We keep losing small electronics assemblers who run short batches and can't justify a big placement line. I want an SMT pick and place machine for them: it takes a pasted board from the conveyor on one side, sets the small parts on it and passes it on. Plan for 300 a year, at a build cost under €45,000 without feeders.

Boards run from 60 x 60 to 400 x 320 mm, 0.5 to 3.5 mm thick. Parts come in 8 mm tape, up to 5 g and 4 mm high. I want a chip every 0.2 s in steady running, placed within 0.05 mm. Customers will use the mechanical tape feeders they already own, fifty at the front and fifty at the rear, 16 mm apart. Such a feeder steps its tape when a lever on its back is pushed down 12 mm. Empty tape has to end up inside the machine, in short pieces that someone can tip out. Operators must see the work from both sides. Each side needs a stop button, and no moving axis may stay powered once a guard is open.

It has to fit 1.8 m of line and 1.6 m of depth, feeders not counted. Keep the body under 1.6 m so people can see across the hall; only a signal lamp may stand higher. Weight at most 2,100 kg, and riggers will lift it by crane. In the customers' lines boards travel at 900 mm, 5 mm along each edge is free for handling, and ready and board-available signals go both ways, to IPC-SMEMA-9851. The customer gives us three-phase power at 200 to 230 V, 4 kVA, and air at 0.6 MPa.

# The design

**Twelve parts a trip**

The rate decides the head. From the feeders to the middle of a 320 mm board is about 357 mm, so there and back is 714 mm, or 0.48 s at 1.5 m/s. A head that carries one part has lost before it picks anything. Twelve parts a trip bring that travel down to 0.04 s each.

Twelve spindles with a lifting and a turning motor each make twenty-four servos with their amplifiers, too large a share of €45,000. I take one revolver: twelve nozzles on a 20 mm radius, with one motor for height, one for rotation and a small one that selects. The selector's ledge stops one lever as the head comes down, and that lever pushes its nozzle about 11 mm below the others. At the placing height the idle nozzles are 11 mm above the board, which leaves room for a 4 mm part hanging over a 4 mm part already placed.

Height: a 100 W servo on a 20 mm lead gives 2π x 0.318 x 0.85 / 0.02 = 85 N rated and 255 N at peak. Rotation: 30 degrees in 40 ms asks 1,300 rad/s². Revolver and gear have about 0.0018 kg m², so that is 2.3 N m. A 100 W servo through 5:1 gears gives 1.5 N m rated and 4.5 N m at peak.

The revolver is five aluminium plates, turned and milled. Their bores are reamed in line through the clamped stack, because 24 small valve spools must slide through them. The plates then stay together as a set.

**One pusher a side**

A hundred feeders need their levers pushed. An actuator for each slot means a hundred of them. If the moving beam runs front to rear and travels along the line, its two ends always stand at the feeders in line with the head. One 50 W servo with a rack at each end then serves a whole bank. That settles the gantry: the beam moves in X, the head moves along it in Y. A camera hangs under the beam on each side of the conveyor, so the head passes over one on its way to the board.

**Keeping the view clear**

X rails at working height would lie across the feeders and the view. I hang them under the roof, on two 60 mm square girders welded to a deck, and the beam hangs from them. Amber acrylic hoods close front and rear. The price is a lever of 426 mm from the rails down to the board, so the frame must be stiff.

The bridge stands on two flame-cut supports 60 mm thick. The weakest section of each is two legs of 60 x 60 mm. With the top held upright by the bridge, half the X drive's rated thrust moves it F L³/(12 E I) = 347 x 561³ / (12 x 210,000 x 2.16 million) = 0.011 mm.

The beam is sand-cast A356 with triangular pockets. In steel the same shape would weigh 2.9 times as much, and the X drive has to throw it about. At 300 a year a pattern pays.

X moves about 57 kg, or 75 kg with the turning parts counted in. I use a 25 mm ball screw. With a 21.1 mm root and 1,044 mm between its bearings, its whirling limit is 15.1e7 x 21.1 / 1,044² = 2,920 rpm. A 20 mm lead would need 4,500 rpm for 1.5 m/s; a 40 mm lead needs 2,250. The 1.5 kW servo then gives 2π x 4.9 x 0.9 / 0.04 = 693 N rated and 2,078 N at peak, or 28 m/s². Y has a 20 mm screw of the same lead and 750 W, for 338 N rated.

**A base that is also the cabinet**

A solid mineral casting in the space of the base would weigh about 2.6 t, over the limit, and leave no room for electrics or waste. I weld the base from S235 plate, 15 and 20 mm for floor and walls, relieve its stress, then grind and drill the top. Four cabinets and two waste boxes fit inside. Dowel holes for the supports and the feeder tables are reamed through both pieces once these are set true, so no dowel pattern has to match over a metre.

Covers, doors and panels are laser-cut and bent 2 mm sheet. Press tools wouldn't pay at this volume.

**Board and tape**

Belts carry the board. Two lead screws, tied by a toothed belt, set the rear rail. An air cylinder lifts a plate that raises two blades, which pinch the board's edges under the rail lips.

Each bank's empty tape runs down in front of a fixed blade. Two moving blades form a shallow V and cut one tape after another. I estimate 450 N for a full bank; two 40 mm cylinders give 2 x 554 N. The pieces fall into the waste box.

**Cables, assembly, service**

One cable loop runs to the beam and a second to the head. In the X loop, motor power and hoses lie in one layer, and encoder, camera and 24 V lines in the other.

Assembly goes upwards: base, rear cutter, lift and conveyor, front cutter, feeder tables, gantry supports, then the bridge with the finished beam and head, electrical panels, covers, feeders. Hoods swing up, and the waste boxes pull out.

**Check against the brief**

The changes required below are not in the model yet. Among other things, it still has the small height and rotation servos, with the head, X and Y laid out for them.

- Rate: missed. I estimate 0.165 s in a burst, at the small motors' peak torque, but 0.22 to 0.25 s without a pause. Larger motors would make the head heavier. Even so, before release the height and rotation servos must be chosen anew, by their mean load over a whole trip at 0.2 s a chip, room made for them in the head, where 40 mm flanges only just fit, and X and Y worked out again with the weight they add.
- 0.05 mm: to be tested.
- Boards: met inside the machine. The rails open from 50 to 356 mm, and 5 mm between belt and lip passes 3.5 mm. Handing a 60 mm board to the neighbour is not shown: the belts drive it only to 35 mm inside the covers, so between two such machines 70 mm is undriven, even with the lifting eyes off. The belts must reach further out, and the handover then be tested.
- Parts up to 4 mm high: met. 5 g: missed. Even full vacuum on the nozzle's 0.7 mm mouth holds only 0.385 mm² x 0.1 N/mm² = 0.039 N, and the part weighs 0.049 N. A wider nozzle must be added before release.
- Fifty feeders a side: met. The outermost slot is 392 mm from the bay's middle, and the limit switch trips at 395, so it must be set with care. Whether the customers' own feeders fit slot and latch is open; the buyer must supply one to measure.
- Lever stroke: to be tested. 15 mm less 3 mm of approach gives just the 12 mm asked, with nothing to spare. Those 3 mm are tight, so a light beam over each bank stops the gantry if a feeder isn't seated. The rack must get a longer stroke.
- Empty tape: cutting a full bank is to be tested.
- View: met, through both hoods.
- Stops and guards: buttons front and rear, and coded switches on hoods and waste boxes, drop the motor power and the air. To be tested. Empty feeder slots leave a gap of 942 - 848 = 94 mm under the guard pane, where a hand can reach the moving rack; covers for them must be added.
- Length: met, 1,592 mm over the lifting eyes. Depth: met, 1,373 mm from isolator knob to rear stop button. Body height: met with the hoods shut, 1,412 mm; an open hood stands higher, which the buyer must be asked about, and the lamp reaches 1,930.
- Weight: met, specified at 1,800 kg; adding up the pieces gives nearer 1,870.
- Crane: met. If two diagonal eyes take everything, the worse one sees about 960 kg of its 2,300. The slings need a spreader frame to clear the covers.
- Neighbours in the line: met for 900 mm and the signal sockets, but not for the 5 mm edge: the lips reach 5 mm over the board and can shift 0.2 mm on their screws, so they must be narrowed. Clamp blades 1.5 mm thick up to the board would reach 5.4 mm from the rail's face, under the board, and could press on parts there; the top 12 mm of these are milled to 0.8 mm and end at 4.7 mm. Held by their screw heads alone, they could still lean inward by 0.2 x 42 / 7 = 1.2 mm in their 0.2 mm of play. So each of these screws also holds a plate in front of the blade, which stands 25 mm above the screw and, at 40 mm wide, fits between the columns of support pins. Pins in the rear rail's way must be taken out before it moves, or the rail and its blade strike them. With the thinnest board the blade then reaches 4.8 + 0.2 x 19.5 / 30 = 4.93 mm, to which tolerances must still be added.
- Power: to be tested. Motors of 2,600 W and a 480 W supply make 3,080 W, before losses, power factor and the stronger height and rotation servos. The full kVA must be worked out first. Air: met, regulated down to 0.49 MPa.
- Cost: not costed; every piece must be priced before release. One revolver, one pusher a side, the plate base and bent covers serve it.

One more weak spot: at peak torque the X motor takes out 2π x 14.7 / 40 = 2.31 J per mm, so from full speed X needs 84 / 2.31 = 36 mm to stop, and has 30 before its buffer. The buffer must take the rest, 84 - 30 x 2.31 = 15 J; whether it can is still to be checked.

design.py (build123d, millimetres) builds the pieces and their assembly, and ends with product, the parts list, where each made piece names the folder of its shop programs. Its other words: bodies: what moves as one, the first standing still; joins: how the copies of a body hold; joints: a tree, each at 0 in the pose drawn; stops: copies that meet at the end of a range; loops: pins that close a linkage; couples: gears, screws, belts and cables; followers: pushed along until they touch; springs: their two ends; cables: drawn only; order: each copy with the way it comes from, and how far; show: about six seconds of the product at work; bends: pressed aside as the other moves; yearly: how many are made in a year; spec: the ratings, loads, sizes and flows of such a product; drives: what moves each axis; tools: tool points with their payload; tolerances: datums, sizes and fits that matter, by piece. Part 1 of 7:

FILE: design.py
"""A piece is built about the datum of the unit that it belongs to (base, feeder bay, conveyor rail, beam, head)
with heights from the floor, so that mating pieces share their sizes. AT holds the places of its copies,
and FIXINGS those of the screws."""

from functools import cache
from itertools import combinations
from math import acos, atan2, cos, degrees, hypot, pi, radians, sin, sqrt, tan

from build123d import *


# ---------------------------------------------------------------- standard sizes

PITCH = {2.5: 0.45, 3: 0.5, 4: 0.7, 5: 0.8, 6: 1, 8: 1.25, 10: 1.5, 12: 1.75, 20: 2.5, 24: 3}  # ISO 261
CLEAR = {3: 3.4, 4: 4.5, 5: 5.5, 6: 6.6, 8: 9, 10: 11, 12: 13.5}  # ISO 273
CAP_HEAD = {3: 5.5, 4: 7, 5: 8.5, 6: 10, 8: 13, 10: 16, 12: 18}  # ISO 4762
BUTTON_HEAD = {3: 5.7, 4: 7.6, 5: 9.5, 6: 10.5}  # ISO 7380
SOCKET = {3: 2.5, 4: 3, 5: 4, 6: 5, 8: 6, 10: 8, 12: 10}
COUNTERBORE = {3: 6.5, 4: 8, 5: 10, 6: 11, 8: 15}
B608, B698, B6002, B6203 = (8, 22, 7), (8, 19, 6), (15, 32, 9), (17, 40, 12)  # ISO 15: bore, outside, width
B6901, B71808, B6810 = (12, 24, 6), (40, 52, 7), (50, 65, 7)
MODULE, BACKLASH, LEAD_IN = 1, 0.06, 0.5
NIP = 0.3  # bearings stand so far out of their seats, so that the retainer always clamps them


def grid(us, vs):
    return [(u, v) for u in us for v in vs]


def both(v, about=0):
    return (about - v, about + v)


def row(count, pitch, about=0):
    return [about + pitch * (k - (count - 1) / 2) for k in range(count)]


def polar(r, angle, about=(0, 0)):
    return (about[0] + r * cos(radians(angle)), about[1] + r * sin(radians(angle)))


def ring(r, count, first=0, about=(0, 0)):
    return [polar(r, first + 360 * k / count, about) for k in range(count)]


def middle(span):
    return (span[0] + span[1]) / 2


def flipped(span):
    return (-span[1], -span[0])


# ---------------------------------------------------------------- sizes: body and base

HALF_WIDTH, HALF_DEPTH, TOP = 750, 650, 1409
SHEET, BEND = 2, 2
GROUND = 0.4  # what grinding takes off a seat of the welded base and bridge
FLOOR_Z, BASE_Z = (85, 100), (696 + GROUND, 716)
WALL_Z = (FLOOR_Z[1], BASE_Z[0])
BASE_TOP = BASE_Z[1]
BAY_X, BAY_HALF, NOTCH_HALF = 75, 425, 420
CABINET_X, FRAME_Y, FRAME_T = 725, 631, 6
WALL_Y = FRAME_Y - FRAME_T
SIDE_WALL_T, BAY_WALL_T = 20, 15
WELL_Y, PARTITION_Y = (280, 300), (385, 400)
LEFT_CABINET, RIGHT_CABINET = (-CABINET_X, BAY_X - BAY_HALF), (BAY_X + BAY_HALF, CABINET_X)
LEFT_ROOM = (-CABINET_X + SIDE_WALL_T, LEFT_CABINET[1] - BAY_WALL_T)
RIGHT_ROOM = (RIGHT_CABINET[0] + BAY_WALL_T, CABINET_X - SIDE_WALL_T)
FEET = grid(both(675), both(592))
PAD_D, PAD_H, STUD_Z = 90, 26, (8, 128)
EYES, EYE_Z = both(592), 650
EYE_RING, EYE_BAR, EYE_OUT = 56, 16, 35  # the ring's mean diameter and bar, and its centre from the wall
EYE_THREAD, EYE_JOURNAL, EYE_HEAD = (20, 30), (26, 8), (32, 7)  # its screw: diameters and lengths
EYE_COLLAR_D, EYE_KEY, EYE_PLAY, EYE_GAP = 42, 12, 0.1, 0.3  # play on the journal; gap to the wall and round the head
DUCT, DUCT_D = (0, 625), 110  # cable way through both bay walls
RISER_Y, LEFT_RISER_X, RIGHT_RISER_X, WELL_HOLE = 345, -620, 610, (-90, -245)  # cable ways in the base top

# doors and covers
DOOR_Y, DOOR_Z, DOOR_LIP_Z = 648, (117, 685), 100
LEFT_DOOR, RIGHT_DOOR = (-723, -363), (510, 723)
LEFT_DOOR_TOP, RIGHT_DOOR_TOP = grid((-690, -449), [668]), grid((549, 683), [668])
LEFT_DOOR_LIP, RIGHT_DOOR_LIP = grid((-671, -388), [107]), grid((545, 675), [107])
VENT_SLOT, VENT_PITCH, VENT_COUNT, VENT_ROW_PITCH = (3, 29), 6, 19, 39
LEFT_VENT, RIGHT_VENT = (-570, 520), (632, 260)
DISK_WINDOW = ((-678, -566), (597, 629))
ISOLATOR = (650, 510)
ISOLATOR_SCREWS = [(ISOLATOR[0] + 29 * k, ISOLATOR[1] - 29 * k) for k in (-1, 1)]
FAN, POWER_INLET, AIR_INLET = (-543, 260), (575, 175), (660, 175)  # in the rear doors
FAN_SCREWS = grid(both(52.5, FAN[0]), both(52.5, FAN[1]))
LINE_SOCKETS, LINE_CUT_OUT, LINE_SCREWS = grid([-655], (175, 235)), 30.7, grid(both(14.3), both(14.3))  # IPC-SMEMA-9851, shell size 17, in the rear left door
PANEL_FACE, UPPER_PANEL_Z, LOWER_PANEL_Z = 640, (540, 694), (403, 538)
UPPER_PANEL_SCREWS, LOWER_PANEL_SCREWS = grid([-607], (570, 665)), grid([-607], (430, 510))
WASTE_Y, WASTE_HALF, BIN_HALF, WASTE_TOP, BIN_BACK = 635, 415, 385, 388, 325
WASTE_SCREWS, GRIPS, GRIP = grid(both(370), [369]), grid(both(200), [327]), (90, 27)
RUNNER_Y, RUNNER_HALF, RUNNER_SCREWS = -486, 150, grid(both(70), [118])
WASTE_SWITCH, SWITCH_PITCH = (300, 300), 14  # on the cross wall
TRIM_HALF, TRIM_Z, TRIM_NOTCH = 530, (718, 838), (411, 775)
TRIM_SCREWS = [(510, 827), (391, 731)]
SEAM = 2
CONSOLE_X, CONSOLE_KNEE, CONSOLE_LEAN = -355, 1158, 80
CONSOLE_TILT = degrees(atan2(CONSOLE_LEAN, TOP - CONSOLE_KNEE))
CONSOLE_R, SCREEN, BEZEL = 16, (-535, 126), (312, 236)  # across, and up the slope from the knee
SCREEN_SCREWS = grid(both(149), both(80))
BUTTONS, STOP_BUTTON = grid([-727], row(6, 31, 160)), (-725, 40)
REAR_STOP = (-690, 980)
COVER_FLANGE_Y, ROOF_Y = 615, 232
COVER_SCREWS = {"left": grid((-720, -490), [-630]), "right": grid((632, 722), [-630])}
RIGHT_COVER_X, RIGHT_COVER_STEP, HOOD_X = 525, 1096, (-352, 640)
HOOD_R, HOOD_T, HOOD_EDGE, HOOD_SWEEP, HOOD_OPEN = 360, 5, 1100, 78, 106
ARC = (-HALF_DEPTH + HOOD_R, TOP - HOOD_R)  # centre of the hood's and the covers' curve
HINGE = (-240, TOP - 6)
HINGE_X, HINGE_SCREWS = both(330), both(18)
HINGE_STRIP_T, HINGE_STRIP_X = 4, (*both(470), *both(200), *both(70))
HANDLE_ANGLE, HANDLE_SCREWS = 16, grid(both(53), [0])
STAY_X, STAY_T, STAY_ANGLES = 690, 6, (31, 63)
CONSOLE_STAY_SCREWS = grid([-STAY_X], (-400, -300))
ROOF_SCREWS = grid((-600, -200, 200, 600), both(120))
TOWER, TOWER_COLLAR, POLE_Z, POLE_D = (-408, 0), 1490, (1455, 1760), 18
TOWER_SCREWS, LAMP_SCREW_Z = ring(20, 3, 90), -12

# ---------------------------------------------------------------- sizes: feeder bay (about the bay's middle, front side)

SLOT_PITCH, SLOTS, SLOT_W, SLOT_DEPTH = 16, 50, 6, 5
SLOT_X = row(SLOTS, SLOT_PITCH)
HALF_BANK = row(SLOTS // 2, SLOT_PITCH)
BANK_HALF = SLOTS * SLOT_PITCH / 2
LOADED = range(22, 45)
TABLE_TOP, BED_Z, BED_Y = 848, (798, 828), (-640, -490)
BLOCK_X = (430, 450)
BED_SCREWS, BED_DOWEL, POST_SCREWS = (-560, -504), -532, (-625, -590)
SLOT_PLATE_SCREWS = grid(both(168), (-605, -530))
NOSE_RAIL_Y, NOSE_RAIL_SCREWS = -504, grid(row(4, 240), [-497])
COMB_Y, COMB_FOOT, CATCH_Z = -670, 788, 806
LATCH_ROD, ROD_SCREWS = (COMB_Y + 4, 839), both(184)
POST_Y, POST_TOP = (-640, -575), HOOD_EDGE - 3
GUARD_BAR = (-590, 1058)
STRIP_SCREWS, PANE_SCREWS = grid(both(406), [GUARD_BAR[1]]), grid(row(4, 250), [GUARD_BAR[1]])
SWITCH_Y, SWITCH_Z, HOOD_REST_L = -622, 1066, 40
HOOD_SWITCH_SCREWS = grid([SWITCH_Y], (SWITCH_Z, SWITCH_Z + SWITCH_PITCH))
FEEDER_LIGHT = (-588, 929)  # a beam from post to post, 3 over the feeders' backs
PICK_Y, PICK_Z = 375, 905
FEED_PIVOT, FEED_TIP = (-520, 910), (-470, 932)
REEL, REEL_D, TAKE_UP = (-842, 872), 178, (-700, 992)  # EIA-481: 178 reel, 13 bore, 8 mm tape
CUTTER_Z, CUT_Y, CUT_STROKE, BLADE_HALF = BASE_TOP + 12 - GROUND, -332, 25, 398
CUT_BORE, CUT_CYLINDER_X, SPACER_H = 40, both(250), STAY_T
BLADE_GROUND = 0.2  # off the blades' flat stock, 12 and 5 thick
SHEAR_Z = CUTTER_Z + 12 - BLADE_GROUND
CARRIER_Y = (-413, -383)
CUTTER_BED_SCREWS, FIXED_BLADE_SCREWS = grid(row(4, 260), [-289]), grid(row(6, 150), [-309])
BLADE_RAKE, BLADE_X, MOVING_HALF = 1, 199.5, 198  # two blades form a V, which meets one tape after another
MOVING_BLADE_SCREWS = grid(row(3, 150), [middle(CARRIER_Y)])
GIB_SCREWS, RAM_SCREWS, CUTTER_CYLINDER_SCREWS = grid([420], both(22, -385)), grid(both(25), [CUTTER_Z + 6]), grid(both(26), (-485, -440))
RAMS_SCREWS, CYLINDERS_SCREWS = ([(x + u, v) for x in CUT_CYLINDER_X for u, v in points] for points in (RAM_SCREWS, CUTTER_CYLINDER_SCREWS))
CHUTE_SCREWS = grid(row(3, 320), [650])

# ---------------------------------------------------------------- sizes: conveyor (a rail's inner face is y = 0)

TRANSPORT_Z, FIXED_RAIL_Y, WIDTHS, BOARD = 900, -178, (50, 356), (330, 250, 1.6)
RAIL_HALF, RAIL_T, RAIL_Z = 742, 12, (845, 905)
PULLEY_X, PULLEY_D, BELT_T = 715, 24, 1
PULLEY_Z = TRANSPORT_Z - BELT_T - PULLEY_D / 2
STAND_X, STAND_Z, STAND_FACE = 330, BASE_TOP + 28, -RAIL_T - 12
STAND_BLOCK_Y = -47.5
STAND_FOOT_SCREWS, STAND_RAIL_SCREWS = grid(both(13), both(13, STAND_BLOCK_Y)), grid(both(18), [857])
WIDTH_SCREW_Z, WIDTH_LEAD, TAIL_POST_Y = 795, 3, (256, 268)
WIDTH_FLANGE_SCREWS, TAIL_POST_SCREWS = grid(both(17), [WIDTH_SCREW_Z]), grid(both(35), [middle(TAIL_POST_Y)])
WIDTH_RAIL_Y, WIDTH_RAIL_L, WIDTH_PULLEY_Y = 66, 380, -224
TENSIONER, TENSIONER_D, TENSIONER_Y, TAKE_UP_TRAVEL, WIDTH_SWITCH_Z = (200, 766), 20, -210, 12, 750
TENSIONER_SCREWS = grid(both(8, TENSIONER[0]), [TENSIONER_Y + 18])
LIP_SCREWS, BLADE_BUSHES = grid(row(7, 80), [-RAIL_T / 2]), grid(both(150), [860])
LIFT_Z, LIFT_STROKE, LIFT_BORE, LIFT_CYLINDER_HALF = (808, 820), 20, 32, 22.5
LIFT_POSTS, LIFT_CYLINDER_SCREWS = grid(both(180), both(120)), grid(both(17), both(17))
PIN_X, PIN_Y = row(7, 60), row(7, 50, -3)  # the operator screws the pins into this grid to suit the board
PIN_HOLES, SUPPORT_PINS = [p for p in grid(PIN_X, PIN_Y) if hypot(*p) > 12], grid(PIN_X[2::2], PIN_Y[1:4:2])
BUSH_SCREWS = [(x + k, y) for x, y in LIFT_POSTS for k in both(19)]
STOPPER, STOPPER_STROKE = (232, 14), 10
STOPPER_SCREWS, BOARD_SENSORS = grid(both(8, STOPPER[0]), [856]), grid((-640, 185, 640), [856])
STATION_X, STATION_POCKETS, REJECT_X = 400, row(6, 22), 120
STATION_SCREWS, REJECT_SCREWS = grid(both(44, STATION_X), [884]), grid(both(18, REJECT_X), [886])
NEMA17_SCREWS = grid(both(15.5), both(15.5))  # NEMA 17 face, 22 pilot

# ---------------------------------------------------------------- sizes: gantry (beam and saddle about the spindle's x)

HEAD_X, HEAD_Y = BAY_X + SLOT_X[33], -40
X_RANGE, Y_RANGE, Z_RANGE = both(425, BAY_X), both(PICK_Y), (-28, 3)
Z_PLACE, Z_RESET = -27, 2  # the working ends of Z, each 1 short of its stop
LEAD, Z_LEAD = 40, 20
GUIDE_25 = dict(w=23, h=22, screw=6, floor=13, block=(48, 84, 40), holes=17.5, tapped=6)  # size 25 profile rail, holes at 60
GUIDE_15 = dict(w=15, h=15, screw=4, floor=9.5, block=(34, 61, 28), holes=13, tapped=4)  # size 15 profile rail, holes at 60
SUPPORT_X, SUPPORT_HALF, SILL_Z = (673, 733), 310, 770
SUPPORT_ROWS = both(15, middle(SUPPORT_X))
SUPPORT_BOLTS, SUPPORT_DOWELS, SIDE_PILLARS = grid(SUPPORT_ROWS, (-210, -110, 110, 210)), both(160), grid(both(150), (745, 1290))
DECK_Z = (TOP - SHEET - STAY_T - 10, TOP - SHEET - STAY_T)
GIRDER_Y, GIRDER = 180, 60
GIRDER_Z = (DECK_Z[0] - GIRDER + GROUND, DECK_Z[0])
GIRDER_BOLTS = grid(flipped(SUPPORT_ROWS) + SUPPORT_ROWS, both(15))
X_RAIL_X, X_RAIL_L = -93, 1120
SADDLE_X, SADDLE_Z = (-303, -38), (GIRDER_Z[0] - 60, GIRDER_Z[0] - 40)
X_BLOCKS, X_NUT_X, X_SCREW_Z = grid((-250, -86), both(GIRDER_Y)), -255, SADDLE_Z[1] + 30
X_NUT_BLOCK_SCREWS = grid(both(14, X_NUT_X), both(35))
X_NUT_SCREWS = [polar(25.5, a, (0, X_SCREW_Z)) for a in (30, 150, 210, 330)]
X_TAIL, X_FIXED, X_PLATE = (-660, -640), (376, 406), (482, 502)
HANGER_SCREWS, X_PLATE_SCREWS, HANGER_DOWELS = both(43), both(92), both(15)
X_RETAINER_SCREWS = grid(both(19), both(19, X_SCREW_Z))
X_BUFFER, X_SWITCH, BUFFER_L = (62, middle(SADDLE_Z)), (-62, middle(SADDLE_Z)), 20
SERVO_1500 = dict(side=100, length=157, pilot=95, shaft=24, out=45, circle=115, screw=6, flange=10)
SERVO_750 = dict(side=80, length=110, pilot=70, shaft=19, out=40, circle=90, screw=6, flange=8)
SERVO_100 = dict(side=40, length=69, pilot=30, shaft=8, out=25, circle=46, screw=4, flange=5)
SERVO_BRAKED, SERVO_50 = dict(SERVO_100, length=109), dict(SERVO_100, length=57)
BEAM_X, BEAM_HALF, BEAM_Z = (-213, -143), 450, (1090, SADDLE_Z[0])
CHANNEL_X, WEB_X, Y_SCREW = -170, -182, (-143, 1155)
Y_RAIL_Z, Y_RAIL_L = both(50, Y_SCREW[1]), 880
BEAM_SCREWS, BEAM_DOWELS = grid((-198, -158), row(4, 120)), grid([middle(BEAM_X)], both(120))
END_PLATE_T, END_PLATE_SCREWS = 15, [(-198, 1110), (-198, 1250), (-160, 1250), (-160, 1103)]
Y_FIXED, Y_NUT_Y = (-393, -372), (10, 50)
Y_HOUSING_SCREWS, Y_RETAINER_SCREWS = grid([middle(Y_FIXED)], both(25, Y_SCREW[1])), grid(both(15, Y_SCREW[0]), both(15, Y_SCREW[1]))
Y_NUT_BLOCK_SCREWS, Y_NUT_SCREWS = grid(both(12, middle(Y_NUT_Y)), both(23, Y_SCREW[1])), grid([Y_SCREW[0]], both(23.5, Y_SCREW[1]))
Y_BUFFER, Y_SWITCH = (-108, 1215), (-108, 1095)
CAMERA_Y, CAMERA_Z = 277, (855, 915)
CAMERA_HANGER_SCREWS, CAMERA_SCREWS = grid(both(24), (1101, 1258)), grid(both(24), both(18, middle(CAMERA_Z)))
GEAR_TEETH, PINION_TEETH = 110, 22
INDEX_STROKE, INDEX_Z, INDEX_FACE = 15, (985, 1035), 491
INDEX_PINION = (-4 - MODULE * PINION_TEETH / 2, middle(INDEX_Z))
INDEX_SCREWS = [(12, 992), (12, 1028), (-44, 1010)]
RACK_Z, RACK_PINS = (940, 1056), (INDEX_Z[0] - 1.5, INDEX_Z[1] + INDEX_STROKE + 1.5)
TROUGH_Y, TROUGH_Z, CHAIN_FIXED_X, X_CHAIN_R = (482, 562), 1062, -95, 88
Y_CHAIN_X, Y_CHAIN_R, Y_CHAIN_H, Y_CHAIN_FIXED, Y_CHAIN_MOVING = (-204, -144), 60, 20, -72, -55  # the ends: on the beam, and from the spindle
Y_CHAIN_SIDES = both(25, middle(Y_CHAIN_X))
TROUGH_SCREWS, TROUGH_POST_SCREWS = grid((-660, -480), [middle(TROUGH_Y)]), grid((-660, -480), [590])
CHAIN_BRACKET_SCREWS, CHAIN_BRACKET_Z = grid((-200, -172), [1212]), 1236
TROUGH_BOX_SCREWS, X_LINK_X = grid([CHAIN_FIXED_X + 55], both(25, middle(TROUGH_Y))), -186
X_CHAIN_SIDES, CHAIN_END_SCREWS = both(31.5, middle(TROUGH_Y)), grid([X_LINK_X + 12], both(12, middle(TROUGH_Y)))
BEAM_BOX_Y, BEAM_BOX_Z = (65, 195), (1140, 1250)
BEAM_BOX_SCREWS, Y_CHAIN_ARM_SCREWS = grid(both(55, middle(BEAM_BOX_Y)), [1260]), grid([-107.5], (-55, -25))

# ---------------------------------------------------------------- sizes: head (about the spindle)

SLIDE_X, SLIDE_HALF, SLIDE_Z = (-115, -100), 65, (1055, 1228)
Y_BLOCKS = grid(both(33), Y_RAIL_Z)
FRAME_Z, WING_Z, NOSE_X = (SLIDE_Z[0], 1095), 1061, 60
HEAD_FRAME_SCREWS, HEAD_FRAME_DOWELS = grid(both(48), (1064, 1078)), grid(both(10), [1071])
MOTOR_ANGLE, GEAR_CENTRES = 132, MODULE * (GEAR_TEETH + PINION_TEETH) / 2
Q_MOTOR, R_MOTOR = polar(GEAR_CENTRES, -MOTOR_ANGLE), polar(GEAR_CENTRES, MOTOR_ANGLE)
SLEEVE_Z, SLEEVE_FLANGE_Z, SLEEVE_SEAT = (1031, 1103), (1046, 1050), 1057
HEAD_GEAR_Z, SELECTOR_GEAR_Z, RESET_RING_Z = (1040, SLEEVE_FLANGE_Z[0]), (SLEEVE_Z[0], 1038), 1026
SLEEVE_RETAINER_SCREWS, HEAD_GEAR_SCREWS, RESET_RING_SCREWS = ring(30, 4, 45), ring(29, 4, 45), ring(21, 3, 90)
SPLINE_D, SPLINE_BORE, SPLINE_NUT_D, SPLINE_NUT_Z = 16, 7, 31, (1048, 1098)  # size 16 ball spline, hollow
Z_SCREW_X, Z_MOTOR_X, Z_PLATE_Z, Z_MOTOR_Z, Z_PULLEY_Z = -38, -78, (SLIDE_Z[1], 1242), 1236, 1249
Z_TAKE_UP = 1.5  # the Z motor slides so far each way, to take the belt and to tension it
Z_PLATE_SCREWS, Z_RETAINER_SCREWS = grid([middle(SLIDE_X)], both(32)), grid([Z_SCREW_X], both(17))
LIFT_BLOCK_Z, Z_NUT_SCREWS, AIR_CAP_SCREWS = (1133, 1185), grid([Z_SCREW_X], both(16)), ring(17, 4, 45)
Z_BUFFER, Z_SWITCH, CABLE_WAY = (-48, 16), (-22, -18.5), ((-95, -71), (20, 43))
AIR_PORT_Z, SEAL_Z, SHAFT_TOP, TUBE_NOSE = 1160, (1150, 1170), 1192, 9
NOZZLES, NOZZLE_R, REVOLVER_R, TIP_Z = 12, 20, 44, 943
STATIONS = [-90 + 360 * k / NOZZLES for k in range(NOZZLES)]
BLOW_PLATE_Z, NOZZLE_PLATE_Z, VACUUM_PLATE_Z, BODY_Z, CAP_Z = (956, 967), (967, 982), (982, 987), (987, 1010), (1010, 1022)
SHAFT_FLANGE_SCREWS, STACK_SCREWS, STACK_DOWELS, STACK_SEAT = ring(10, 4, 45), ring(39, 6, 15), ring(39, 2, 45), 962
PIVOT_R, PIVOT_Z, LEVER_IN, LEVER_OUT, LEVER_HOOK, LEVER_NOSE, LEVER_SWING = 35, BODY_Z[1] - 1, 15, 12, 3, 1.5, 25
LEVER_FOOT, CUSHION_H, CUSHION_DEPTH = PIVOT_Z + LEVER_IN * sin(radians(LEVER_SWING)) - LEVER_NOSE, 1.8, 8
HOLDER_Z, HOLDER_HEAD, HOLDER_PORT_Z = (953, LEVER_FOOT - CUSHION_H), 3.5, 980
HOLDER_D, HOLDER_STROKE = 4.94, 2 * LEVER_IN * sin(radians(LEVER_SWING))  # holders, keys and spools leave room for 25 um of hard anodising
KEY_W, KEY_SLOT, KEY_R, KEY_BAND = 5.14, 5.2, 5.6, 0.02
NOZZLE_L, NOZZLE_FLANGE = HOLDER_Z[0] - TIP_Z, (4, 5.5)
CEILING_Z = PIVOT_Z + LEVER_IN * sin(radians(LEVER_SWING)) + LEVER_HOOK * cos(radians(LEVER_SWING)) + LEVER_NOSE
SPRING_Z, SPRING_D, SPRING_WIRE, SPRING_FREE, SPRING_COILS = (988.5, HOLDER_Z[1] - HOLDER_HEAD), 7, 0.5, 28.5, 9  # 2.1 N at rest, 5.3 N down
SPOOL_R, SPOOL_ANGLE, SPOOL_Z, FRICTION_Z = 40, 7, (946, 1023), 998
SPOOL_STROKE, SPOOL_HELD = 8, RESET_RING_Z - SPOOL_Z[1]  # lifted 7 over a flat part and 4.6 over one 6 high; the reset ring levels it to 3 for travel
CHANNEL_W, CHANNEL_DEPTH, LEDGE_Z = 2.5, 1.5, 983.6
SELECTOR_SCREWS = grid(both(10), [-47.5])
MARK_CAMERA_SCREWS, HEAD_BRACKET_SCREWS = grid(both(20), [1075]), grid([43], both(14))
HEAD_BOARD_Z, VALVE_SCREWS, HEAD_BOX_SCREWS = 1205, grid(both(32), [1140]), grid(both(36), [1250])
IO_BOARD, IO_BOARD_HOLES, STANDOFF_H = (90, 60, 1.6), grid(both(40), both(25)), 8
IO_PLUGS = {"bus": (-22, 24), "outputs": (14, 24), "inputs": (0, -24)}

# ---------------------------------------------------------------- sizes: electrical panels (across from the panel's middle, height)

PANEL_Z, PANEL_T, EAR, EAR_T = (130, 600), 5, 8, 5
PANEL_Y = PARTITION_Y[1] + PANEL_T
UNITS = {  # panel, places, then width, height, depth
    "Breaker": ("power", [(-58, 495), (58, 495)], (54, 130, 70)),
    "Mains filter": ("power", [(0, 495)], (56, 130, 70)),
    "Contactor": ("power", [(-50, 356), (2, 356)], (45, 80, 90)),
    "Safety relay": ("power", [(48, 356)], (24, 80, 110)),
    "Power supply": ("power", [(0, 227)], (110, 110, 125)),
    "Transformer": ("air", [(0, 455)], (140, 200, 170)),
    "Air unit": ("air", [(-56, 240)], (60, 120, 70)),
    "Valve manifold": ("air", [(4, 240)], (56, 110, 60)),
    "Dump valve": ("air", [(57, 240)], (46, 110, 70)),
    "X amplifier": ("drive", [(-90, 480)], (90, 160, 180)),
    "Y amplifier": ("drive", [(5, 480)], (70, 160, 180)),
    "Stepper driver": ("drive", [(95, 480)], (60, 160, 110)),
    "Small amplifier": ("drive", grid(row(5, 54), [250]), (40, 160, 140)),
    "Computer": ("control", [(0, 250)], (270, 160, 200)),
    "Vacuum pump": ("control", [(-80, 450)], (110, 100, 170)),
    "Blow-off regulator": ("control", [(0, 450)], (40, 80, 50)),
}
EARTH_BAR_Z, EARTH_BAR_T, EARTH_TERMINALS = 589, 7, row(8, 10)
EARTH_BAR_SCREWS = grid(both(48), [EARTH_BAR_Z])
CABINET_BOARD, EARTH_STUD, FRAME_EARTH_Z, DOOR_EARTH = (70, 440), (0, 582), 640, (560, 600)
DISK_X, DISK_Z = middle(DISK_WINDOW[0]) - middle(LEFT_ROOM), 600
DISK_BRACKET_SCREWS, DISK_SCREWS = grid(both(35, DISK_X), [565]), grid(both(47, DISK_X), (-600, -530))

# ---------------------------------------------------------------- features
# Each works on the part that is being built. An axis "X", "Y" or "Z" has the sketch coordinates (y, z), (x, z) or (x, y).

CUT = Mode.SUBTRACT
LOOK = {"+Z": Rot(0, 0, 0), "-Z": Rot(180, 0, 0), "+X": Rot(0, 90, 0), "-X": Rot(0, -90, 0), "+Y": Rot(-90, 0, 0), "-Y": Rot(90, 0, 0)}


def point(axis, at, uv):
    return {"X": (at, uv[0], uv[1]), "Y": (uv[0], at, uv[1]), "Z": (uv[0], uv[1], at)}[axis]


def spots(way, at, points, frames=(Location(),)):
    """Places on the face at `at` that looks along `way`, once in each frame."""
    return [f * Pos(*point(way[1], at, p)) * LOOK[way] for f in frames for p in points]


def outline(corners):
    """A sketch through corners (u, v), or (u, v, radius) where one is rounded."""
    ends = []
    for before, corner, after in zip(corners[-1:] + corners[:-1], corners, corners[1:] + corners[:1]):
        at = Vector(*corner[:2])
        if len(corner) == 2:
            ends.append([at])
            continue
        back, on = (Vector(*before[:2]) - at).normalized(), (Vector(*after[:2]) - at).normalized()
        half, r = acos(back.dot(on)) / 2, corner[2]
        ends.append([at + back * (r / tan(half)), at + (back + on).normalized() * (r / sin(half) - r), at + on * (r / tan(half))])
    return chain(ends)


def chain(ends):
    """A sketch of points and three-point arcs, joined by lines."""
    edges = []
    for this, following in zip(ends, ends[1:] + ends[:1]):
        if len(this) == 3:
            edges.append(Edge.make_three_point_arc(*this))
        if (Vector(this[-1]) - Vector(following[0])).length > 1e-6:
            edges.append(Edge.make_line(this[-1], following[0]))
    return Sketch([Face(Wire(edges))])


def wrap(*circles):
    """The sketch that a belt encloses round circles (u, v, radius), given anticlockwise."""
    leaves = [degrees(atan2(b[1] - a[1], b[0] - a[0]) - acos((a[2] - b[2]) / hypot(b[0] - a[0], b[1] - a[1]))) for a, b in zip(circles, circles[1:] + circles[:1])]
    return chain([[polar(c[2], first + (last - first) % 360 * k / 2, c) for k in range(3)] for c, first, last in zip(circles, leaves[-1:] + leaves[:-1], leaves)])


def rect(us, vs, r=0):
    return [(u, v, r) if r else (u, v) for u, v in ((us[0], vs[0]), (us[1], vs[0]), (us[1], vs[1]), (us[0], vs[1]))]


def mirrored(half):
    """A closed outline from its right half."""
    return half + [(-c[0], *c[1:]) for c in reversed(half)]


def oblong(a, b, width):
    return wrap((*a, width / 2), (*b, width / 2))


def prism(axis, span, *sections, mode=Mode.ADD):
    """Extrudes outlines or sketches along an axis, over a span."""
    base = {"X": Plane.YZ.offset(span[0]), "Y": Plane.XZ.offset(-span[0]), "Z": Plane.XY.offset(span[0])}[axis]
    faces = [base * f for s in sections for f in (outline(s) if isinstance(s, list) else s).faces()]
    extrude(faces, amount=span[1] - span[0], dir=point(axis, 1, (0, 0)), mode=mode)


def block(xs, ys, zs, mode=Mode.ADD):
    with Locations((middle(xs), middle(ys), middle(zs))):
        Box(abs(xs[1] - xs[0]), abs(ys[1] - ys[0]), abs(zs[1] - zs[0]), mode=mode)


def rounds(axis, span, points, d, mode=Mode.ADD):
    with Locations(*spots("+" + axis, middle(span), points)):
        Cylinder(d / 2, abs(span[1] - span[0]), mode=mode)


def bore(axis, span, points, d):
    rounds(axis, span, points, d, CUT)


def turned(profile, places=(Location(),), mode=Mode.ADD):
    """Revolves a profile of (radius, height) about the z axis of each place."""
    with BuildPart(mode=Mode.PRIVATE) as body:
        revolve(Plane.XZ * outline(profile).face(), Axis.Z)
    with Locations(*places):
        add(body.part, mode=mode)


def seat(axis, span, points, d):
    """A fitting bore with a lead-in chamfer at its mouth, span[0]."""
    depth = abs(span[1] - span[0])
    turned([(0, 0), (d / 2 + LEAD_IN, 0), (d / 2, -LEAD_IN), (d / 2, -depth), (0, -depth)], spots("+-"[span[1] > span[0]] + axis, span[0], points), CUT)


def point_of(d):
    return d / 2 / tan(radians(59))


def drilled(axis, span, points, d):
    """Blind holes from the face span[0] to span[1], which end in the drill's point."""
    depth = abs(span[1] - span[0])
    turned([(0, 0), (d / 2, 0), (d / 2, -depth), (0, -depth - point_of(d))], spots("+-"[span[1] > span[0]] + axis, span[0], points), CUT)


def tap_holes(places, size, depth):
    core = round(size - PITCH[size] + 0.01, 1)
    deep = depth + 3 * PITCH[size]
    turned([(0, 0), (size / 2, 0), (size / 2, -depth), (core / 2, -depth), (core / 2, -deep), (0, -deep - point_of(core))], places, CUT)


def tapped(axis, span, points, size):
    """Blind threads from the face span[0] to span[1], drilled three pitches deeper."""
    tap_holes(spots("+-"[span[1] > span[0]] + axis, span[0], points), size, abs(span[1] - span[0]))


def sunk(axis, levels, points, size):
    """Counterbored holes; levels: the face, the head's seat and the far side."""
    bore(axis, levels[:2], points, COUNTERBORE[size])
    bore(axis, levels[1:], points, CLEAR[size])


def fold(axis, span, path, t=SHEET, r=BEND):
    """Bent sheet: one face follows the path, and the metal lies to its left. A corner may give its own inner radius."""
    ways = [(Vector(*b[:2]) - Vector(*a[:2])).normalized() for a, b in zip(path, path[1:])]
    face, back = [], []
    for k, corner in enumerate(path):
        before, after = ways[max(k - 1, 0)], ways[min(k, len(ways) - 1)]
        shift = Vector(-before.Y - after.Y, before.X + after.X) * (t / (1 + before.dot(after)))
        inner, left = corner[2] if len(corner) > 2 else r, before.cross(after).Z > 0
        bent = 0 < k < len(ways)
        face.append((*corner[:2], *[inner + t * left] * bent))
        back.append((corner[0] + shift.X, corner[1] + shift.Y, *[inner + t * (not left)] * bent))
    prism(axis, span, face + back[::-1])


def hexagon(flats):
    return ring(flats / sqrt(3), 6)


def teeth(count):
    """An involute wheel of MODULE, 20 degrees, with a tooth on +x."""
    pitch = MODULE * count / 2
    base, root, tip = pitch * cos(radians(20)), pitch - 1.25 * MODULE, pitch + MODULE
    involute = lambda r: tan(acos(base / r)) - acos(base / r)
    half = lambda r: degrees((pi * MODULE / 2 - BACKLASH) / 2 / pitch + involute(pitch) - involute(max(r, base)))
    radii = (max(root, base), pitch, tip)
    ends = []
    for k in range(count):
        at = 360 * k / count
        foot = [[[polar(root, at + side * half(root))]] if root < base else [] for side in (-1, 1)]
        ends += foot[0] + [[polar(r, at - half(r)) for r in radii], [polar(r, at + half(r)) for r in radii[::-1]]] + foot[1]
    return chain(ends)


# ---------------------------------------------------------------- datums of the units

HERE, ALONG_Y = [Location()], LOOK["+X"] * Rot(0, 0, 90)
ENDS = [Location(), Rot(0, 0, 180)]
BAYS = [Pos(BAY_X, 0) * end for end in ENDS]
RAILS = [Pos(0, FIXED_RAIL_Y), Pos(0, FIXED_RAIL_Y + BOARD[1]) * Rot(0, 0, 180)]
STANDS = [rail * Pos(x, 0) for rail in RAILS for x in both(STAND_X)]
HOODS = [Pos(middle(HOOD_X), 0) * end for end in ENDS]
SLOPE = Pos(0, -HALF_DEPTH, CONSOLE_KNEE) * Rot(90 - CONSOLE_TILT, 0, 0)
BEAM, HEAD = Pos(HEAD_X, 0), Pos(HEAD_X, HEAD_Y)
PANELS = {"control": Pos(middle(LEFT_ROOM), 0), "power": Pos(middle(RIGHT_ROOM), 0),
          "drive": Pos(middle(LEFT_ROOM), 0) * ENDS[1], "air": Pos(middle(RIGHT_ROOM), 0) * ENDS[1]}
AT, FIXINGS = {}, {}


def cap(size, length, places):
    return f"ISO4762 M{size}x{length}", places


def button(size, length, places):
    return f"ISO7380 M{size}x{length}", places


def grub(size, length, places):
    return f"ISO4026 M{size}x{length}", places


def on_arc(x, angle, r=HOOD_R):
    """A place on the covers' curve, looking outward; the angle rises from the front."""
    return Pos(x, *ARC) * Rot(90 - angle, 0, 0) * Pos(0, 0, r)


def rear(points):
    return [(x, -y) for x, y in points]


# ---------------------------------------------------------------- standard parts and bought units, by their outsides


@cache
def make_screw(standard):
    kind, thread = standard.split()
    size, length = (int(v) for v in thread[1:].split("x"))
    r, tip = size / 2, min(0.12 * size, 0.6)
    shank = [(0, -length), (r - tip, -length), (r, tip - length), (r, 0)]
    with BuildPart() as screw:
        if kind == "ISO4762":
            head = CAP_HEAD[size] / 2
            turned(shank + [(head, 0), (head, 0.9 * size), (head - 0.1 * size, size), (0, size)])
            prism("Z", (0.45 * size, size), hexagon(SOCKET[size]), mode=CUT)
        elif kind == "ISO7380":
            head, high = BUTTON_HEAD[size] / 2, 0.55 * size
            turned(shank + [(head, 0), (head, 0.15 * high), (0.85 * head, 0.55 * high), (0.45 * head, high), (0, high)])
            prism("Z", (0.35 * high, high), hexagon(0.62 * size), mode=CUT)
        else:
            turned(shank + [(0, 0)])
            prism("Z", (-0.5 * size, 0), hexagon(size / 2), mode=CUT)
    return screw.part


def dowel(d, length):
    with BuildPart() as pin:
        turned([(0, 0), (0.4 * d, 0), (d / 2, 0.1 * d), (d / 2, length - 0.1 * d), (0.4 * d, length), (0, length)])
    return pin.part


def collar(inside, outside, span):
    with BuildPart() as part:
        turned(rect((inside / 2, outside / 2), span))
    return part.part


def hex_nut(size, flats, high):
    with BuildPart() as nut:
        prism("Z", (0, high), hexagon(flats))
        bore("Z", (0, high), [(0, 0)], size)
    return nut.part


def lock_nut(size, outside, high):
    """A slotted bearing nut, whose nose bears on the inner ring only."""
    with BuildPart() as nut:
        turned([(size / 2, 0), (size / 2 + 1.4, 0), (outside / 2, 1), (outside / 2, high), (size / 2, high)])
        prism("Z", (0, high), *[rect(both(1.2, u), both(1.2, v)) for u, v in ring(outside / 2, 4)], mode=CUT)
    return nut.part


def raceway(d, outside, width, play):
    r, deep = (d + 0.32 * (outside - d)) / 2 + play, 0.06 * (outside - d)
    low, high = both(0.2 * width - play, width / 2)
    return [(r, low), (r - deep, low), (r - deep, high), (r, high)]


def inner_ring(d, outside, width):
    groove = raceway(d, outside, width, 0)
    with BuildPart() as part:
        turned([(d / 2, 0), (groove[0][0], 0)] + groove + [(groove[0][0], width), (d / 2, width)])
    return part.part


def outer_ring(d, outside, width):
    tongue = raceway(d, outside, width, 0.02)
    inside, land = tongue[0][0], (outside - 0.32 * (outside - d)) / 2
    with BuildPart() as part:
        turned([(inside, 0.3), (land, 0.3), (land, 0), (outside / 2, 0), (outside / 2, width), (land, width), (land, width - 0.3), (inside, width - 0.3)] + tongue[::-1])
    return part.part


def o_ring(inside, cord):
    with BuildPart() as part:
        Torus((inside + cord) / 2, cord / 2)
    return part.part


def pillar(size, flats, length, stud):
    with BuildPart() as part:
        prism("Z", (0, length), hexagon(flats))
        rounds("Z", (-stud, 0), [(0, 0)], size)
        bore("Z", (length - 12, length), [(0, 0)], size)
    return part.part


def buffer(d, length, size):
    with BuildPart() as part:
        turned([(0, -1.5 * size), (size / 2, -1.5 * size), (size / 2, 0), (d / 2, 0), (d / 2, length - 2), (d / 2 - 1, length), (0, length)])
    return part.part


def barrel_switch(size, ahead, behind, nut_ahead=False):
    """Threaded barrel with a lock nut; z = 0 is the face of its plate that the target approaches."""
    with BuildPart() as part:
        rounds("Z", (-behind - 8, ahead), [(0, 0)], size)
        prism("Z", (0, 3) if nut_ahead else (-behind - 3, -behind), hexagon(1.6 * size))
    return part.part


def servo_screws(servo, about=(0, 0), first=45):
    return ring(servo["circle"] / 2, 4 if servo["side"] > 40 else 2, first, about)


def servo_case(side, length, pilot, shaft, out, circle, screw, flange):
    """Flange at z = 0, encoder cap at the far end, power and encoder sockets on +x."""
    half, flat = side / 2, (circle - CAP_HEAD[screw] - 1) / sqrt(2) - side / 2
    with BuildPart() as case:
        prism("Z", (-flange, 0), rect(both(half), both(half), 0.08 * side))
        prism("Z", (18 - length, -flange), mirrored([(flat, -half), (half, -flat), (half, flat), (flat, half)]))
        rounds("Z", (-length, 18 - length), [(0, 0)], 0.85 * side)
        rounds("Z", (0, 2.5), [(0, 0)], pilot - 0.02)
        for z in (2 - length, 22 - length):
            block((0.4 * side, half + 7), both(6), (z, z + 14))
        bore("Z", (-flange, 0), ring(circle / 2, 4, 45), CLEAR[screw])
        bore("Z", (-20, 2.5), [(0, 0)], shaft + 0.06)
        bore("Z", (-20.05, -9.95), [(0, 0)], shaft + 6.1)
    return case.part


def rotor(shaft, out, **case):
    with BuildPart() as part:
        turned([(0, -20), (shaft / 2 + 3, -20), (shaft / 2 + 3, -10), (shaft / 2, -10), (shaft / 2, out - 0.5), (shaft / 2 - 0.5, out), (0, out)])
        if shaft < 10:
            block((shaft / 2 - 0.5, shaft), both(shaft), (6, out), CUT)
    return part.part


def make_stepper():
    with BuildPart() as case:
        prism("Z", (-40, 0), mirrored([(17, -21), (21, -17), (21, 17), (17, 21)]))
        rounds("Z", (0, 2), [(0, 0)], 21.98)
        block(both(7), (-26, -21), (-38, -28))
        bore("Z", (-5, 0), NEMA17_SCREWS, 3)
        bore("Z", (-20, 2), [(0, 0)], 5.06)
        bore("Z", (-20.05, -9.95), [(0, 0)], 11.1)
    return case.part


def make_stepper_rotor():
    return rotor(5, 24)


def coupling(outside, length, first, second):
    """Two clamp hubs and a disc pack."""
    r, mid = outside / 2, length / 2
    with BuildPart() as part:
        turned([(first / 2, 0), (r, 0), (r, mid - 3), (r - 2, mid - 3), (r - 2, mid + 3), (r, mid + 3), (r, length), (second / 2, length), (second / 2, mid), (first / 2, mid)])
    return part.part


def toothed_pulley(d, shaft, width):
    r = d / 2
    with BuildPart() as part:
        turned([(shaft / 2, 0), (r + 2, 0), (r + 2, 1), (r, 1), (r, width - 1), (r + 2, width - 1), (r + 2, width), (shaft / 2, width)])
    return part.part


def belt(axis, span, centres, d, t):
    with BuildPart() as part:
        prism(axis, span, oblong(*centres, d + 2 * t))
        prism(axis, span, oblong(*centres, d), mode=CUT)
    return part.part


def rail_holes(length):
    return grid(row(int((length - 20) // 60) + 1, 60), [0])


def rail_section(w, h, play=0):
    return mirrored([(w / 2 + play, 0), (w / 2 + play, 0.35 * h + play), (w / 2 - 2 + play, 0.5 * h), (w / 2 + play, 0.7 * h - play), (w / 2 + play, h + play)])


def guide_rail(length, w, h, screw, floor, **block_sizes):
    with BuildPart() as rail:
        prism("X", both(length / 2), rail_section(w, h))
        sunk("Z", (h, floor, 0), rail_holes(length), screw)
    return rail.part


def block_holes(guide, centres):
    return [(u + du, v + dv) for u, v in centres for du, dv in grid(both(guide["holes"]), both(guide["holes"]))]


def guide_block(guide):
    wide, long, high = guide["block"]
    with BuildPart() as part:
        block(both(0.34 * long), both(wide / 2), (4.5, high))
        block(both(long / 2), both(wide / 2 - 0.5), (4.5, high - 1))  # end caps with wipers
        prism("X", both(long / 2), rail_section(guide["w"], guide["h"], 0.03), mode=CUT)
        bore("Z", (high - 1.5 * guide["tapped"], high), block_holes(guide, [(0, 0)]), guide["tapped"])
    return part.part


def shaft(*steps):
    """A stepped shaft along z from rows of (diameter, from, to)."""
    with BuildPart() as part:
        turned([(0, steps[0][1])] + [(d / 2, z) for d, *span in steps for z in span] + [(0, steps[-1][2])])
    return part.part


def flanged_nut(inside, body, length, flange, flats, thick, holes, size):
    """A screw's nut or a bush: the flange stands on z = 0, and the body points to -z."""
    with BuildPart() as nut:
        rounds("Z", (0, thick), [(0, 0)], flange)
        block(both(flange), both(flats / 2), (0, thick), Mode.INTERSECT)
        rounds("Z", (-length, 0), [(0, 0)], body)
        bore("Z", (-length, thick), [(0, 0)], inside)
        bore("Z", (0, thick), holes, CLEAR[size])
    return nut.part


def make_air_elbow():
    with BuildPart() as elbow:
        rounds("Z", (-4, 0), [(0, 0)], 5)
        prism("Z", (0, 4), hexagon(8))
        rounds("Z", (4, 14), [(0, 0)], 8)
        rounds("X", (0, 14), [(0, 9)], 7.5)
        bore("Z", (-4, 10), [(0, 0)], 2.5)
        bore("X", (0, 14), [(0, 9)], 2.5)
    return elbow.part


# ---------------------------------------------------------------- base: a weldment, machined on top and painted


def notched_plate(half_width, half_depth, notch_y):
    left, right = both(NOTCH_HALF, BAY_X)
    front = [(-half_width, -half_depth, 3), (left, -half_depth), (left, -notch_y, 6), (right, -notch_y, 6), (right, -half_depth), (half_width, -half_depth, 3)]
    return front + [(c[0], -c[1], *c[2:]) for c in reversed(front)]


def in_bays(points):
    return [(BAY_X + side * u, side * y) for side in (1, -1) for u, y in points]

def make_base_floor():
    with BuildPart() as plate:
        prism("Z", FLOOR_Z, notched_plate(CABINET_X, PANEL_FACE, 580))
        bore("Z", FLOOR_Z, FEET, 26)
    return plate.part


def make_base_top():
    under_stands = [(x + u, FIXED_RAIL_Y + y) for x in both(STAND_X) for u, y in STAND_FOOT_SCREWS]
    under_guides = [(x, WIDTH_RAIL_Y + y) for x in both(STAND_X) for y, _ in rail_holes(WIDTH_RAIL_L)]
    under_posts = [(x + u, y) for x in both(STAND_X) for u, y in TAIL_POST_SCREWS]
    covers = COVER_SCREWS["left"] + COVER_SCREWS["right"]
    with BuildPart() as plate:
        prism("Z", BASE_Z, notched_plate(HALF_WIDTH, HALF_DEPTH, WELL_Y[1]))
        bore("Z", BASE_Z, mirrored(SUPPORT_BOLTS), 12)  # threads and cable ways
        bore("Z", BASE_Z, in_bays(CUTTER_BED_SCREWS) + TROUGH_POST_SCREWS, 6)
        bore("Z", BASE_Z, covers + rear(covers) + under_posts + LIFT_CYLINDER_SCREWS + TENSIONER_SCREWS, 5)
        tapped("Z", (BASE_TOP, BASE_TOP - 12), under_stands + under_guides + BUSH_SCREWS, 4)
        bore("Z", BASE_Z, grid(both(middle(SUPPORT_X)), SUPPORT_DOWELS), 10.02)
        bore("Z", BASE_Z, LIFT_POSTS, 22)
        prism("Z", BASE_Z, *[oblong((x - 45, y), (x + 45, y), 56) for x, y in grid((LEFT_RISER_X, RIGHT_RISER_X), both(RISER_Y)) + [WELL_HOLE]], mode=CUT)
    return plate.part


def make_side_wall():
    span = (CABINET_X - SIDE_WALL_T, CABINET_X)
    with BuildPart() as wall:
        block(span, both(WALL_Y), WALL_Z)
        bore("X", span, grid(EYES, [EYE_Z]), EYE_THREAD[0])
    return wall.part


def make_bay_wall():
    span, screws = (BAY_HALF, BAY_HALF + BAY_WALL_T), UPPER_PANEL_SCREWS + LOWER_PANEL_SCREWS + [(RUNNER_Y + y, z) for y, z in RUNNER_SCREWS]
    with BuildPart() as wall:
        block(span, both(WALL_Y), WALL_Z)
        bore("X", span, [DUCT], DUCT_D)
        bore("X", span, screws + [(-y, z) for y, z in screws], 5)
    return wall.part


WASTE_SWITCH_SCREWS, WASTE_LEAD = [WASTE_SWITCH, (WASTE_SWITCH[0], WASTE_SWITCH[1] + SWITCH_PITCH)], (WASTE_SWITCH[0], WASTE_SWITCH[1] - 30)


def make_cross_wall():
    with BuildPart() as wall:
        block(both(BAY_HALF), flipped(WELL_Y), WALL_Z)
        bore("Y", flipped(WELL_Y), CHUTE_SCREWS, 5)
        bore("Y", flipped(WELL_Y), WASTE_SWITCH_SCREWS, 4)
        bore("Y", flipped(WELL_Y), [WASTE_LEAD], 20)
    return wall.part


def panel_screws(room):
    return grid(both((room[1] - room[0]) / 2 - 20), (PANEL_Z[0] + 14, PANEL_Z[1] - 14))


def frame_earth(room):
    return [((room[1] - room[0]) / 2 - 17, FRAME_EARTH_Z)]


def partition(room):
    half, span = (room[1] - room[0]) / 2, flipped(PARTITION_Y)
    with BuildPart() as wall:
        block(both(half), span, WALL_Z)
        prism("Y", span, rect(both(half - 34), (160, 678), 10), mode=CUT)
        bore("Y", span, panel_screws(room), 6)
        bore("Y", span, frame_earth(room), 5)
    return wall.part


def make_left_partition():
    return partition(LEFT_ROOM)


def make_right_partition():
    return partition(RIGHT_ROOM)


def door_frame(xs, top, lip):
    span = (-FRAME_Y, -WALL_Y)
    with BuildPart() as frame:
        block(xs, span, WALL_Z)
        prism("Y", span, rect((xs[0] + 21, xs[1] - 21), (124, 652), 5), mode=CUT)
        bore("Y", span, top, 6)
        bore("Y", span, lip, 4)
    return frame.part


def make_left_door_frame():
    return door_frame(LEFT_CABINET, LEFT_DOOR_TOP, LEFT_DOOR_LIP)


def make_right_door_frame():
    return door_frame(RIGHT_CABINET, RIGHT_DOOR_TOP, RIGHT_DOOR_LIP)


def make_table_block():
    with BuildPart() as part:
        block(both(10), (BED_Y[1] - 90, BED_Y[1]), (BASE_TOP, BED_Z[0]))
        tapped("Z", (BED_Z[0], BED_Z[0] - 18), grid([0], BED_SCREWS), 8)
        drilled("Z", (BED_Z[0], BED_Z[0] - 18), [(0, BED_DOWEL)], 6.02)
    return part.part


def make_trim_bracket():
    with BuildPart() as part:
        prism("Y", both(4), [(380, BASE_TOP), (460, BASE_TOP), (460, 800, 5), (522, 815), (522, 837), (418, 837), (418, 745, 5), (380, 745)])
        bore("Y", both(4), TRIM_SCREWS, 4)
    return part.part


def make_foot_boss():
    with BuildPart() as boss:
        turned([(12, 0), (22.5, 0), (22.5, 24), (21.5, 25), (12, 25)])
    return boss.part


def make_foot_pad():
    r = PAD_D / 2
    with BuildPart() as pad:
        turned([(0, 0), (r - 1, 0), (r, 1), (r, PAD_H - 6, 4), (20, PAD_H), (0, PAD_H)])
        bore("Z", (0, PAD_H), [(0, 0)], 24)
    return pad.part


def make_foot_stud():
    return shaft((24, STUD_Z[0] - STUD_Z[1], 0))


def make_foot_nut():
    return hex_nut(24, 36, 21.5)


def make_nut_m4():
    return hex_nut(4, 7, 3.2)


def make_nut_m5():
    return hex_nut(5, 8, 4.7)


def make_lifting_eye():
    """The forged ring of a swivel eye to EN 1677-1: it turns on its screw into line with the sling, and its collar bears on the wall under a pull from the side."""
    r, top = EYE_COLLAR_D / 2, EYE_JOURNAL[1] + EYE_HEAD[1]
    with BuildPart() as eye:
        turned([(0, EYE_GAP), (r, EYE_GAP), (r, EYE_JOURNAL[1]), (r - 2, top), (0, top)])
        with Locations(Pos(0, 0, EYE_OUT) * LOOK["+Y"]):
            Torus(EYE_RING / 2, EYE_BAR / 2)
        bore("Z", (-EYE_BAR, top), [(0, 0)], EYE_JOURNAL[0] + EYE_PLAY)
        bore("Z", (EYE_JOURNAL[1] - EYE_PLAY, EYE_OUT), [(0, 0)], EYE_HEAD[0] + 2 * EYE_GAP)
    return eye.part


def make_lifting_eye_screw():
    """Captive in the ring. Its journal is drawn down on the wall, which is left bare under the collar"""
    (d, length), (journal, neck), (head, high) = EYE_THREAD, EYE_JOURNAL, EYE_HEAD
    with BuildPart() as screw:
        turned([(0, -length), (d / 2 - 1, -length), (d / 2, 1 - length), (d / 2, 0), (journal / 2, 0), (journal / 2, neck), (head / 2, neck), (head / 2, neck + high), (0, neck + high)])
        prism("Z", (neck, neck + high), hexagon(EYE_KEY), mode=CUT)
    return screw.part


BAY_CORNERS = [bay * Pos(u, 0) for bay in BAYS for u in both(middle(BLOCK_X))]
LIFTING_POINTS = spots("+X", CABINET_X, grid(EYES, [EYE_Z]), ENDS)
AT.update({
    "Base floor": HERE, "Base top": HERE, "Side wall": ENDS, "Bay wall": BAYS, "Cross wall": BAYS,
    "Left partition": [PANELS["control"], PANELS["drive"]], "Right partition": [PANELS["power"], PANELS["air"]],
    "Left door frame": [Pos(0, y) for y in (0, FRAME_Y + WALL_Y)], "Right door frame": [Pos(0, y) for y in (0, FRAME_Y + WALL_Y)],
    "Table block": BAY_CORNERS,
    "Trim bracket": [bay * Pos(0, BED_Y[0] - 4) * end for bay in BAYS for end in ENDS[::-1]],
    "Foot boss": spots("+Z", FLOOR_Z[1], FEET), "Foot pad": spots("+Z", 0, FEET),
    "Foot stud": spots("+Z", STUD_Z[1], FEET), "Foot nut": spots("-Z", FLOOR_Z[0], FEET) + spots("+Z", PAD_H, FEET),
    "Lifting eye": LIFTING_POINTS, "Lifting eye screw": LIFTING_POINTS,
})

# ---------------------------------------------------------------- covers, doors and hoods

FRONT = (-HALF_DEPTH, SHEET - HALF_DEPTH)
CHEEK_X = (HALF_WIDTH - SHEET, HALF_WIDTH)
COVER_END = -ROOF_Y - SEAM
TRIM_EDGE = both(TRIM_HALF + SEAM, BAY_X)


def cut_for_trim():
    block(TRIM_EDGE, (-HALF_DEPTH, 0), (BASE_TOP, TRIM_Z[1] + SEAM), CUT)


def make_console():
    with BuildPart() as skin:
        fold("X", (-CHEEK_X[0], CONSOLE_X - SHEET), [(COVER_END, TOP), (CONSOLE_LEAN - HALF_DEPTH, TOP, CONSOLE_R), (-HALF_DEPTH, CONSOLE_KNEE), (-HALF_DEPTH, BASE_TOP), (-COVER_FLANGE_Y, BASE_TOP)])
        cut_for_trim()
        bore("Z", (BASE_TOP, BASE_TOP + SHEET), COVER_SCREWS["left"], CLEAR[5])
        bore("Z", (TOP - SHEET, TOP), CONSOLE_STAY_SCREWS, CLEAR[5])
        with Locations(SLOPE * Pos(*SCREEN)):
            Box(BEZEL[0] - 28, BEZEL[1] - 28, 3 * SHEET, mode=CUT)
            with Locations(*SCREEN_SCREWS):
                Cylinder(CLEAR[4] / 2, 3 * SHEET, mode=CUT)
        for points, d in ((BUTTONS, 16.2), ([STOP_BUTTON], 22.3)):  # IEC 60947-5-1 panel holes
            with Locations(*spots("+Z", 0, points, [SLOPE])):
                Cylinder(d / 2, 3 * SHEET, mode=CUT)
    return skin.part


CONSOLE_CROWN = [(COVER_END, TOP), (CONSOLE_LEAN - HALF_DEPTH, TOP, CONSOLE_R + SHEET), (-HALF_DEPTH, CONSOLE_KNEE, BEND + SHEET)]


def make_console_outer_cheek():
    with BuildPart() as cheek:
        prism("X", flipped(CHEEK_X), CONSOLE_CROWN + [(-HALF_DEPTH, BASE_TOP), (COVER_END, BASE_TOP)])
    return cheek.part


def make_console_inner_cheek():
    foot = TRIM_Z[1] + SEAM
    clear_of_beam = [(-642, foot), (-642, HOOD_EDGE, 2), (-590, HOOD_EDGE), (-590, 1215, 60), (-470, 1300, 60), (COVER_END, 1330)]
    with BuildPart() as cheek:
        prism("X", (CONSOLE_X - SHEET, CONSOLE_X), CONSOLE_CROWN + [(-HALF_DEPTH, foot)] + clear_of_beam)
    return cheek.part


def curved_skin(xs, side):
    fold("X", xs, [(COVER_END, TOP), (-HALF_DEPTH, TOP, HOOD_R - SHEET), (-HALF_DEPTH, BASE_TOP), (-COVER_FLANGE_Y, BASE_TOP)])
    cut_for_trim()
    bore("Z", (BASE_TOP, BASE_TOP + SHEET), COVER_SCREWS[side], CLEAR[5])
    with Locations(*[on_arc(STAY_X if side == "right" else -STAY_X, a) for a in STAY_ANGLES]):
        Cylinder(CLEAR[5] / 2, 3 * SHEET, mode=CUT)


def right_cover(at_rear):
    with BuildPart() as skin:
        curved_skin((RIGHT_COVER_X, CHEEK_X[0]), "right")
        step = degrees(atan2(RIGHT_COVER_STEP - ARC[1], HOOD_R))
        prism("X", (RIGHT_COVER_X, HOOD_X[1] + SEAM), [ARC, polar(2 * HOOD_R, 180 - step, ARC), (-HALF_DEPTH, TOP + 10), (0, TOP + 10)], mode=CUT)
        if at_rear:
            mirror(about=Plane.XZ, mode=Mode.REPLACE)
    return skin.part


def make_right_cover():
    return right_cover(False)


def make_rear_right_cover():
    return right_cover(True)


def make_rear_left_cover():
    with BuildPart() as skin:
        curved_skin((-CHEEK_X[0], CONSOLE_X), "left")
        bore("Y", FRONT, [REAR_STOP], 22.3)
        mirror(about=Plane.XZ, mode=Mode.REPLACE)
    return skin.part


def make_curved_cheek():
    with BuildPart() as cheek:
        prism("X", CHEEK_X, [(COVER_END, TOP), (-HALF_DEPTH, TOP, HOOD_R), (-HALF_DEPTH, BASE_TOP), (COVER_END, BASE_TOP)])
    return cheek.part


STAY_SCREW_Y = -219


def make_cover_stay():
    r, last, centre = HOOD_R - SHEET, STAY_ANGLES[0] - 4, (ARC[0] + 0.2, ARC[1])
    corner = (centre[0] - r * tan(radians(45 - last / 2)), TOP - SHEET)
    with BuildPart() as stay:
        fold("X", both(15), [(STAY_SCREW_Y + 8, TOP - SHEET), (*corner, r - STAY_T), polar(6, 270 - last, polar(r, 180 - last, centre))], STAY_T)
        with Locations(*[on_arc(0, a) for a in STAY_ANGLES]):
            Cylinder(2.5, 4 * STAY_T, mode=CUT)
        bore("Z", (DECK_Z[1], TOP), [(0, STAY_SCREW_Y)], CLEAR[5])
    return stay.part


def make_console_stay():
    span = (DECK_Z[1], TOP - SHEET)
    with BuildPart() as stay:
        block(both(15, -STAY_X), (CONSOLE_STAY_SCREWS[0][1] - 15, STAY_SCREW_Y + 8), span)
        bore("Z", span, CONSOLE_STAY_SCREWS, 5)
        bore("Z", span, [(-STAY_X, STAY_SCREW_Y)], CLEAR[5])
    return stay.part


UNDER_TOWER = [(TOWER[0] + x, y) for x, y in TOWER_SCREWS]
STAY_SCREWS = grid(both(STAY_X), both(STAY_SCREW_Y))


def make_roof():
    span = (TOP - SHEET, TOP)
    with BuildPart() as roof:
        block(both(HALF_WIDTH), both(ROOF_Y), span)
        bore("Z", span, ROOF_SCREWS + STAY_SCREWS, CLEAR[5])
        bore("Z", span, [TOWER], 14)
        bore("Z", span, UNDER_TOWER, CLEAR[4])
    return roof.part


def make_side_panel():
    with BuildPart() as panel:
        block(CHEEK_X, both(ROOF_Y), (BASE_TOP + SEAM, TOP - SHEET - 1))
        prism("X", CHEEK_X, rect(both(190), (TRANSPORT_Z - 25, TRANSPORT_Z + 20), 5), mode=CUT)
        bore("X", CHEEK_X, SIDE_PILLARS, CLEAR[5])
    return panel.part


def vents(centre):
    w, h = VENT_SLOT
    return [oblong((x, z - (h - w) / 2), (x, z + (h - w) / 2), w) for x, z in grid(row(VENT_COUNT, VENT_PITCH, centre[0]), row(3, VENT_ROW_PITCH, centre[1]))]
